**Kick-off: 50 mL amber media bottle**

Our laboratory customers mix, store, steam and pour solutions that light spoils. They need a small reusable amber glass media bottle with a screw cap. We plan 50,000 a year, at a works cost of no more than €2.00 each, complete.

**It must fit**
- Racks and baths for the 50 mL size of ISO 4796-1: body 46 ± 0.5 mm across, glass 87 ± 1 mm high. Bottles stand touching, so nothing may project beyond the body's circle.
- GL32 ware to DIN 168-1, 4 mm pitch. Neck thread: major 31.3 to 32.0 mm, minor 28.6 to 29.3 mm. Cap thread: major 32.15 to 32.55 mm, minor 29.45 to 29.85 mm.
- Other GL32 necks, whatever their bore: the cap must take in at least 11 mm of them.
- Pipettes up to 16 mm across, through the mouth.

**It must do**
- Show 20, 30 and 40 mL within 5%.
- Pass no more than 10% of light between 290 and 450 nm, with the liquid still visible.
- Pour without wetting the thread.
- Hold 0.3 bar without leaking when closed by hand at 1.7 N m, and survive 2.8 N m.
- Weigh no more than 110 g empty. Users carry full racks.

**It must survive**
- Repeated steam at 121 °C for 20 minutes, with the cap backed off half a turn. It must vent there, and at least one full turn of thread must still hold the cap.
- Storage at −40 °C.
- Boiling water poured into a bottle at 20 °C.
- Laboratory washers, 70% ethanol and dilute bleach.

Materials, processes and suppliers are open. Please bring a layout, the options you rejected, and a list of what still needs testing.

The designer's answer:

## What heat, hands and other people's threads ask

The body's diameter, the height of the glass and both threads are fixed. What remains open is the glass, its colour, the seal and the way it pours.

Three load cases matter:

- **Boiling water into a cool bottle.** This is an 80 K shock. The upper bound on stress is EαΔT/(1−ν).
- **Closing by hand.** 1.7 N m must seal and 2.8 N m must do no harm.
- **Steam.** Plastic grows, relaxes and cools again, many times over.

The pressure is small: 0.3 bar over a 20.2 mm sealing circle is 0.03 × 320 = 10 N.

## Colour on the glass, not in it

| Option | Result |
|---|---|
| Soda-lime, amber melt | 70,000 × 9×10⁻⁶ × 80 / 0.78 = 65 MPa in the shock. Too much for glass |
| Borosilicate 3.3, amber melt | 64,000 × 3.3×10⁻⁶ × 80 / 0.8 = 21 MPa, but needs its own coloured melt |
| Borosilicate 3.3, clear, stained outside | Same 21 MPa, from ordinary clear melt |

A year's bottles use only 50,000 × 91 g = 4.6 t of glass. The cost aim speaks against a separate melt for that, so I take clear glass and fire an amber stain into its outside, where it never meets the sample.

## Filling a 46 mm circle

The wall is 3 mm, which leaves a 40 mm room. A 4 mm wall would add about π(20² − 19²) × 55 mm = 6.7 cm³, or 15 g, and with 7 g of plastic take the bottle past 110 g.

The heel is rounded at 4 mm and the shoulder at 13.5 mm, so that the glass flows. The shoulder's inside radius is 10.5 mm, which keeps the wall at 3 mm around it. The base is hollowed by 1 mm, so the bottle stands on a ring about 38 mm across and doesn't rock. The floor is 3.6 mm thick in the middle.

In a 40 mm room 10 mL is 1,000 × 10 / (π × 20²) = 8.0 mm high, which spaces the marks. The rounded inside corner takes away 0.23 mL, so the 20 mL mark reads 1.2% high. Each mark is a hollow 0.1 mm deep that takes enamel.

The mouth is 20 mm. That passes a 16 mm pipette and leaves 2.5 mm of glass in the lip around it.

## Sealing a mouth that varies

I allow ± 0.4 mm on the bore of a moulded glass neck.

| Seal | At the limits |
|---|---|
| Soft disc in the cap | Forgiving, but an extra piece to pay for, and a crevice to clean |
| Straight plug, 20.2 mm | From 0.2 mm loose to 0.6 mm tight |
| Cone moulded in the cap | Finds its own depth |

The cone wins. Its face lies 40° from the axis and seats on the mouth's R0.5 edge. It is also the cap's stop, so torque sets the squeeze and the height of the glass doesn't matter. The squeeze is 0.2 mm on the diameter. A bore 0.4 mm over size lets the cap down by 0.2 / tan 40° = 0.24 mm, and there is about 0.6 mm of cone to spare. The skirt's counterbore, 33 mm across, then passes around the 31.4 mm glass bead without touching it.

With friction of 0.25, 1.7 N m gives 1,700 / (15.2 × tan 16.4° + 10.1 × 0.25 / sin 40°) = 200 N along the axis, against the 10 N of pressure. At 2.8 N m it is 330 N. With both threads at their shallowest, that load rests on about π × 30.5 × 0.72 × 2.5 = 170 mm², or under 2 MPa.

The cone's tip is 13 mm from the skirt's face, so any GL32 neck enters that far.

## Venting without losing the cap

The thread engages over 10 mm, or 2.5 turns. Shut, the cone's tip is 0.7 mm below the rim. Half a turn lifts it 2 mm, to 1.3 mm above the rim, while two turns still hold. The helix angle is atan(4 / (π × 30.3)) = 2.4°, well below the friction angle, so the cap stays where it is left.

The cap has 40 ribs. At 1.7 N m the fingers must carry 1,700 / 18.9 = 90 N around its rim, often in wet gloves. The widest part is a 39 mm band, well inside the body's circle.

## Keeping the last drop off the thread

| Edge | Verdict |
|---|---|
| Plain glass rim | Water wets glass and creeps round into the thread |
| Thin glass flare | Pours better, but chips |
| Polypropylene ring on the glass lip | Wets poorly and can carry a 0.5 mm edge. One more small piece |

I take the ring. Its edge is 27.6 mm across, which leaves 0.9 mm a side inside the smallest cap thread. It snaps over a 25 mm glass lip that narrows below at 13°. The ring's seat is 24.65 mm as moulded, so no new ring is loose on its lip: the 0.35 mm of stretch covers ± 0.25 mm on the glass and ± 0.1 mm on the moulding. Its bead is 24.3 mm across and stretches by 0.7 / 24.3 = 2.9% on the way over.

## Three pieces, three moulds

| Piece | Material | Process | What it asks of the shape |
|---|---|---|---|
| Bottle | Borosilicate glass 3.3 | Blown, with a neck ring forming thread, groove and rim; annealed, stained, printed, fired | Round body, generous radii, a bead below the thread, no seam on the rim |
| Cap | PP medical | Injection moulded, gated in the middle of the roof | Even walls, a grip that narrows upwards, an unscrewing core |
| Pouring ring | PP medical | Injection moulded, gated on the foot | A small undercut that strips off the core, no feather edge |

Polyethylene melts near 130 °C, too close to the steam, so both mouldings are polypropylene. The cap's thread is about 1.35 mm deep a side. Pulling it off a plain core would stretch it by 2.7 / 29.7 = 9%, so the core unscrews. Nothing is bought in.

## Putting it together

1. Blow and anneal the bottle, stain and fire it, print and fire the marks, then gauge its thread, bore and lip.
2. Press the ring down over the lip in a lever press until it snaps.
3. Screw the cap on to a set torque.
4. Leak-test samples.

I estimate 115 to 155 N to press a ring on, a firm push with the palm, and up to 225 N at the tightest fit. This is still to be tested. Done by hand 50,000 times a year it would strain hands, and a neck that broke would cut them, so the lever press keeps hands off the glass.

## Check against the brief

| Target | Verdict |
|---|---|
| Body 46 mm, glass 87 mm, nothing outside | Met as drawn: 46 and 87 mm, cap 39 mm; scatter of the blown glass to be tested |
| GL32 threads | To be tested with gauges; the major diameters, 31.7 mm on the glass and 32.3 mm in the cap, lie within the limits |
| 11 mm of any GL32 neck | Met: 13 mm |
| 16 mm pipettes | Met: 20 mm bore |
| 110 g | Met: 41 cm³ × 2.23 = 91 g of glass, plus 7 g of plastic |
| Marks within 5% | 1.2% off at worst as drawn; wall and floor scatter to be tested |
| Light | To be tested on stained glass |
| Dry thread when pouring | To be tested |
| 0.3 bar at 1.7 N m; survive 2.8 N m | To be tested; the thread bears under 2 MPa, and polypropylene yields near 30 MPa when cool; stress in the cone and roof must be worked out before release |
| Vent at half a turn, one turn held | Two turns held; gas flow to be tested |
| Steam, −40 °C, boiling water | Not yet met: in steam the loosest ring can lift off, so its bead must be made narrower; then all to be tested |
| Washer, ethanol, bleach | Materials suit; repeated washing to be tested |
| €2.00 | Not costed; clear melt and a seal moulded into the cap serve it, but glass, stain, print, mouldings and assembly must be priced before moulds are ordered |

**Weak spots**

- Steam leaves through the thread's play, which can be as little as 0.075 mm a side. If the flow test shows that this chokes it, the cap's thread needs grooves across it.
- Polypropylene relaxes. The cone has travel in hand for that, but the ring may sit loose while hot: 100 K × 24.65 mm × 150×10⁻⁶ = 0.37 mm of growth uses up its stretch. At the loosest fit it can even lift off: the bead grows to 24.3 + 0.1 + 0.36 = 24.76 mm, and the lip may be only 24.75 mm. The bead must be made narrower, and the pressing force worked out again.
- The ring's shoulder stands 0.2 mm above the rim and will hold back a film of liquid.

design.py (build123d, millimetres) builds the pieces and their assembly, and ends with product, the parts list, where each made piece names the folder of its shop programs. Its other words: bodies: what moves as one, the first standing still; joins: how the copies of a body hold; joints: a tree, each at 0 in the pose drawn; holds_by: the pair that keeps a setting, or hand, or load; flexible: thin and springy; stops: copies that meet at the end of a range; order: each copy with the way it comes from, and how far; show: about six seconds of the product at work; comes_out: pulls right out; bends: pressed aside as the other moves; yearly: how many are made in a year; spec: the ratings, loads, sizes and flows of such a product; lead: screwed in along its way.

FILE: design.py
from math import pi, radians, tan

from build123d import *


# Thread of neck and cap: GL32, DIN 168-1, one start, right hand
THREAD_D, PITCH = 32, 4  # truly 31.7 on the glass and 32.3 in the cap; one plain size for both
THREAD_Z = 73.5  # lower end on the neck, 1 below that of the shut cap

# Bottle
BODY_D = 46
GLASS_H, WALL = 87, 3
HEEL_R = 4
SHOULDER_R, SHOULDER_SLOPE = 13.5, 28
FLARE_D, FLARE_Z, FLARE_H = 30.6, 66, 2.4
NECK_D = 29.3
BEAD_D, BEAD_Z, BEAD_H, BEAD_R = 31.4, 71, 2.2, 0.8
FLOOR_Z, PUNT_D, PUNT_H = 4.6, 36, 1  # floor and hollow base
BORE_D, RIM_R = 20, 0.5  # mouth
LIP_D, LIP_H, LIP_EDGE_R, LIP_ANGLE, GROOVE_R = 25, 2.5, 0.8, 13, 0.5  # round lip that narrows to a groove, for the pouring ring

MARKS_ML = (20, 30, 40)
TICK_R, TICK_DEPTH, TICK_ARC = 1.5, 0.1, 22
SCALE_ANGLE = -81

# Cap
CAP_Z, CAP_H = 73.3, 18.7
BAND_D, BAND_H, BAND_EDGE_R = 39, 3.8, 0.5
GRIP_D, TOP_D, CROWN_R = 37.8, 37.1, 1.4
RIBS, RIB_R, FLUTE_R, FLUTE_DEPTH = 40, 0.6, 1.4, 0.5
ROOF, ROOF_R, ROOT_R = 2.3, 1.2, 0.6
RELIEF_D, RELIEF_H, LEAD_IN = 33, 1.2, 0.5  # plain counterbore that keeps the thread off the glass bead
# The seal is a cone that seats on the edge of the mouth and so stops the cap: torque, not the height of the glass, sets its squeeze.
# The cap can go 0.6 further down the cone, which takes up 1 of wide bore or set
TIP_Z = 13  # GL32 cap: clear depth from the skirt's face to the cone's tip
SEAL_ANGLE, SEAL_RISE, SEAL_T = 40, 0.5, 0.5  # cone, its height above the rim, and its tip
SEAL_PRESS = 0.2  # on the diameter at closing torque, when the roof also bows 0.15; both drawn unloaded

# Pouring ring, drawn as moulded: its shoulder lies on the glass lip, and its bead pulls it down from under that lip
RING_D, RING_H, RING_GAP = 25.8, 4, 0.2  # the gap keeps its gate off the ledge
EDGE_D, EDGE_T = 27.6, 0.5  # pouring edge, 0.9 a side inside the 29.45 crests of the cap's thread
RING_PRESS, RING_COVER, RING_STEP = 0.35, 0.5, 0.2  # stretch on the diameter; shoulder over the lip's rounding and above the rim
SNAP_Z, SNAP_R, ENTRY_D = 0.4, 0.8, 24.7  # bead, and the wide end of its lead-in below

DRAFT = 0.05  # a side, on short moulded walls

BODY_R, ROOM_R, NECK_R, BORE_R, LIP_R = BODY_D / 2, BODY_D / 2 - WALL, NECK_D / 2, BORE_D / 2, LIP_D / 2
SLOPE, TAPER, UNDERCUT = (tan(radians(angle)) for angle in (SHOULDER_SLOPE, SEAL_ANGLE, LIP_ANGLE))
SHOULDER_Z = FLARE_Z - (BODY_R - FLARE_D / 2) * SLOPE
ROOM_Z = SHOULDER_Z - WALL * tan(radians(45 - SHOULDER_SLOPE / 2))
LEDGE_Z = GLASS_H - LIP_H
LIP_CORNER = LIP_R - LIP_EDGE_R + LIP_EDGE_R * tan(radians(45 + LIP_ANGLE / 2))  # where the lip's flank would meet the rim
MARK_Z = [FLOOR_Z + 1000 * ml / (pi * ROOM_R**2) for ml in MARKS_ML]
CEILING, RIM = CAP_H - ROOF, GLASS_H - CAP_Z
SEAL_R = BORE_R + SEAL_PRESS / 2 + RIM_R * (1 - tan(radians(45 - SEAL_ANGLE / 2)))  # level with the rim
TIP_R, CONE_R = SEAL_R - (RIM - TIP_Z) * TAPER, SEAL_R + SEAL_RISE * TAPER
RING_Z, SEAT_Z = LEDGE_Z + RING_GAP, LIP_H - RING_GAP
SEAT_R = LIP_CORNER - RING_PRESS / 2

# Half sections: each corner is (r, z), or (r, z, radius that rounds it)
GLASS_OUTSIDE = [
    (0, PUNT_H), (PUNT_D / 2 - 4, PUNT_H, 10), (PUNT_D / 2, 0, 5),  # hollow base
    (BODY_R, 0, HEEL_R), (BODY_R, SHOULDER_Z, SHOULDER_R),  # body
    (FLARE_D / 2, FLARE_Z, 0.8), (NECK_R, FLARE_Z + FLARE_H, 6), (NECK_R, BEAD_Z, 0.6),  # neck
    (BEAD_D / 2, BEAD_Z + BEAD_H / 4, BEAD_R), (BEAD_D / 2, BEAD_Z + BEAD_H * 3 / 4, BEAD_R),  # bead
    (BEAD_D / 2 - BEAD_R / 2, BEAD_Z + BEAD_H, 0.3),
    (THREAD_D / 2, THREAD_Z), (THREAD_D / 2, LEDGE_Z, 0.3),  # thread
    (LIP_CORNER - LIP_H * UNDERCUT, LEDGE_Z, GROOVE_R), (LIP_CORNER, GLASS_H, LIP_EDGE_R),  # groove and lip
]
GLASS_INSIDE = [
    (0, FLOOR_Z), (ROOM_R, FLOOR_Z, WALL), (ROOM_R, ROOM_Z, SHOULDER_R - WALL),  # room
    (BORE_R, ROOM_Z + (ROOM_R - BORE_R) * SLOPE, 5), (BORE_R, GLASS_H, RIM_R),  # bore
]
CAP_INSIDE = [
    (0, 0), (RELIEF_D / 2 + LEAD_IN / 2, 0), (RELIEF_D / 2, RELIEF_H - LEAD_IN, ROOT_R),  # counterbore
    (THREAD_D / 2, RELIEF_H), (THREAD_D / 2, CEILING, ROOF_R),  # thread
    (CONE_R + DRAFT, CEILING, ROOT_R), (CONE_R, RIM + SEAL_RISE), (TIP_R, TIP_Z, 0.2),  # sealing cone
    (TIP_R - SEAL_T, TIP_Z, 0.2), (TIP_R - SEAL_T - DRAFT, CEILING, ROOT_R), (0, CEILING),
]
RING_OUTSIDE = [
    (0, 0), (RING_D / 2 - DRAFT, 0), (RING_D / 2, SEAT_Z + RING_STEP, 1.5),  # collar
    (EDGE_D / 2 - DRAFT, RING_H - EDGE_T), (EDGE_D / 2, RING_H), (EDGE_D / 2 - EDGE_T, RING_H),  # pouring edge
    (LIP_R - RING_COVER, SEAT_Z + RING_STEP), (LIP_R - RING_COVER - DRAFT, SEAT_Z - LIP_EDGE_R), (0, SEAT_Z - LIP_EDGE_R),  # flare and shoulder
]
RING_INSIDE = [
    (0, 0), (ENTRY_D / 2, 0), (SEAT_R - (SEAT_Z - SNAP_Z) * UNDERCUT, SNAP_Z, SNAP_R),  # lead-in and bead
    (SEAT_R, SEAT_Z, LIP_EDGE_R), (0, SEAT_Z),  # seat, shaped like the glass lip
]


def half_section(corners):
    """A closed outline with its corners rounded, to be revolved."""
    with BuildSketch() as outline:
        Polygon(*[corner[:2] for corner in corners], align=None)
        for r, z, *radius in corners:
            if radius:
                fillet(outline.vertices().sort_by_distance((r, z, 0))[0], radius[0])
    return outline.sketch


def make_bottle():
    tick_centre = BODY_R - TICK_DEPTH + TICK_R
    with BuildPart() as bottle:
        with BuildSketch(Plane.XZ):
            add(half_section(GLASS_OUTSIDE + GLASS_INSIDE[::-1]))
        revolve(axis=Axis.Z)
        # Ticks
        with BuildSketch(Plane.XZ.rotated((0, 0, SCALE_ANGLE - TICK_ARC / 2))):
            with Locations(*[(tick_centre, z) for z in MARK_Z]):
                Circle(TICK_R)
        revolve(axis=Axis.Z, revolution_arc=TICK_ARC, mode=Mode.SUBTRACT)
        # Their round ends
        with Locations(*[(0, 0, z) for z in MARK_Z]):
            with PolarLocations(tick_centre, 2, SCALE_ANGLE - TICK_ARC / 2, TICK_ARC, endpoint=True):
                Sphere(TICK_R, mode=Mode.SUBTRACT)
    return bottle.part


def cap_outside():
    """The cap before it is hollowed."""
    with BuildSketch() as ribs:
        Circle(GRIP_D / 2)
        with PolarLocations(GRIP_D / 2 - FLUTE_DEPTH + FLUTE_R, RIBS):
            Circle(FLUTE_R, mode=Mode.SUBTRACT)
        fillet(ribs.vertices(), RIB_R)
    with BuildPart() as outside:
        # Ribbed grip, narrowing to the top
        for z, d in ((BAND_H, GRIP_D), (CAP_H, TOP_D)):
            with BuildSketch(Plane.XY.offset(z)):
                add(ribs.sketch.scale(d / GRIP_D), rotation=180 / RIBS)
        loft(ruled=True)
        # Rounded top edge, where the flutes run out
        with BuildSketch(Plane.XZ):
            add(half_section([(0, 0), (BAND_D / 2, 0), (TOP_D / 2 + DRAFT, CAP_H, CROWN_R), (0, CAP_H)]))
        revolve(axis=Axis.Z, mode=Mode.INTERSECT)
        # Plain band
        with BuildSketch(Plane.XZ):
            add(half_section([(0, 0), (BAND_D / 2, 0, BAND_EDGE_R), (BAND_D / 2 - DRAFT, BAND_H, BAND_EDGE_R), (0, BAND_H)]))
        revolve(axis=Axis.Z)
    return outside.part


def make_cap():
    with BuildPart() as cap:
        add(cap_outside())
        with BuildSketch(Plane.XZ):
            add(half_section(CAP_INSIDE))
        revolve(axis=Axis.Z, mode=Mode.SUBTRACT)
    return cap.part


def make_pouring_ring():
    with BuildPart() as ring:
        with BuildSketch(Plane.XZ):
            add(half_section(RING_OUTSIDE))
            add(half_section(RING_INSIDE), mode=Mode.SUBTRACT)
        revolve(axis=Axis.Z)
    return ring.part


if __name__ == "__main__":
    assembly = Compound(children=[
        Location((0, 0, 0)) * make_bottle(),  # Bottle-1
        Location((0, 0, RING_Z)) * make_pouring_ring(),  # Pouring ring-1
        Location((0, 0, CAP_Z)) * make_cap(),  # Cap-1
    ])

NECK_THREAD = {"male": True, "d": THREAD_D, "pitch": PITCH, "from": [0, 0, THREAD_Z], "to": [0, 0, LEDGE_Z]}
CAP_THREAD = {"male": False, "d": THREAD_D, "pitch": PITCH, "from": [0, 0, RELIEF_H], "to": [0, 0, CEILING - ROOF_R]}
# Degrees from shut: the cone lets go, the thread is free
TOUCH, OFF = (round(360 * lift / PITCH) for lift in (SEAL_PRESS / 2 / TAPER, LEDGE_Z - CAP_Z - RELIEF_H))
VENT = 180  # backed off for steaming, with the cone clear of the mouth
MOUTH, UP = [0, 0, GLASS_H], [0, 0, 1]
BLUE = "#0468d0 plastic"
ON_CAP = {"grip": "Cap-1", "at": [GRIP_D / 2, 0, CAP_Z + CAP_H / 2], "hold": "Bottle-1", "source": "worked"}
ON_BOTTLE = {"grip": "Bottle-1", "at": [BODY_R, 0, MARK_Z[-1]], "by": ["weight of glass and 50 mL"], "source": "worked"}
THREAD_AND_SEAL = [["Cap-1", "Bottle-1"]]
# Degrees from shut against N mm: the thread runs free, then the cone wedges. The PP relaxes, so opening takes half of closing.
OPENING = [[0, 0], [1, 850], [TOUCH, 1]]
CLOSING = [[OFF, 1], [TOUCH, 1], [0, 1700]]
# Degrees of tilt against N mm: 50 mL begins to run at 72 and has nearly all left at 105, when the glass is top-heavy
POURING = [[0, 0], [45, 1.3], [72, 0], [105, -2.6], [110, -2.6]]

product = {
    "name": "Amber glass media bottle, 50 mL, GL32",
    "yearly": 50000,
    "pieces": {
        # The amber is a stain fired into the outside
        "Bottle": {"folder": "bottle", "material": "borosilicate glass 3.3", "finish": "#a83000 amber glass", "threads": [NECK_THREAD]},
        "Pouring ring": {"folder": "pouring_ring", "material": "PP medical", "finish": BLUE, "flexible": True},
        "Cap": {"folder": "cap", "material": "PP medical", "finish": BLUE, "threads": [CAP_THREAD]},
    },
    "bodies": {"bottle": ["Bottle-1", "Pouring ring-1"], "cap": ["Cap-1"]},
    "joins": [["Pouring ring-1", "Bottle-1", "snap"]],
    "bends": [["Pouring ring-1", "Bottle-1"]],
    "joints": [
        {"name": "cap", "type": "screw", "on": "bottle", "moves": "cap", "at": MOUTH, "axis": UP,
         "pitch": PITCH, "range": [0, OFF], "comes_out": True, "holds_by": ["Cap-1", "Bottle-1"]},
    ],
    "stops": [{"joint": "cap", "at": 0, "between": ["Cap-1", "Bottle-1"]}],
    "order": [
        {"put": ["Bottle-1"]},
        {"put": ["Pouring ring-1"], "from": UP, "travel": 10},
        {"put": ["Cap-1"], "from": UP, "travel": 20, "lead": PITCH, "at": MOUTH},
    ],
    "show": [{"move": {"cap": VENT}, "seconds": 1}, {"move": {"cap": OFF}, "seconds": 2.5}, {"move": {"cap": 0}, "seconds": 2.5}],
    "spec": {
        "size": [BODY_D, BODY_D, CAP_Z + CAP_H],
        "mates": [["Bottle-1", "GL32 neck"], ["Cap-1", "GL32 cap"]],
        "wetted": ["Bottle-1", "Pouring ring-1", "Cap-1"],
        "meets": ["water", "ethanol", "bleach", "autoclave"],  # steamed with the cap loose
        "range_c": [-40, 121],
        "loads": [{"joint": "cap", "newton_metres": 2.8}],
        "flows": [{"of": "water", "bar": 0.3, "in": [0, 0, MARK_Z[-1]], "out": [EDGE_D / 2, 0, GLASS_H + 2], "open": {"cap": OFF}, "shut": {"cap": 0}}],
        "acts": [
            {"act": "screw cap open", "joint": "cap", "from": 0, "to": OFF, **ON_CAP, "by": THREAD_AND_SEAL, "curve": OPENING + [[OFF, 1]]},
            {"act": "lift cap off", "mate": "GL32 neck", "from": 0, "to": 20, **ON_CAP, "by": ["weight"], "curve": [[0, 0.07], [20, 0.07]]},
            {"act": "lift", "mate": "bench", "from": 0, "to": 100, **ON_BOTTLE, "curve": [[0, 1.4], [100, 1.4]]},
            {"act": "tilt to pour", "mate": "beaker", "from": 0, "to": 110, **ON_BOTTLE, "curve": POURING,
             "source": "worked; degrees of tilt against N mm about the line between the fingers"},
            {"act": "screw cap close", "joint": "cap", "from": OFF, "to": 0, **ON_CAP, "by": THREAD_AND_SEAL, "curve": CLOSING,
             "source": "worked; the peak is the low end of 1.7 to 2.8 N m, usual for 33 mm caps"},
            {"act": "loosen to vent", "joint": "cap", "from": 0, "to": VENT, **ON_CAP, "by": THREAD_AND_SEAL, "curve": OPENING + [[VENT, 1]]},
        ],
    },
}
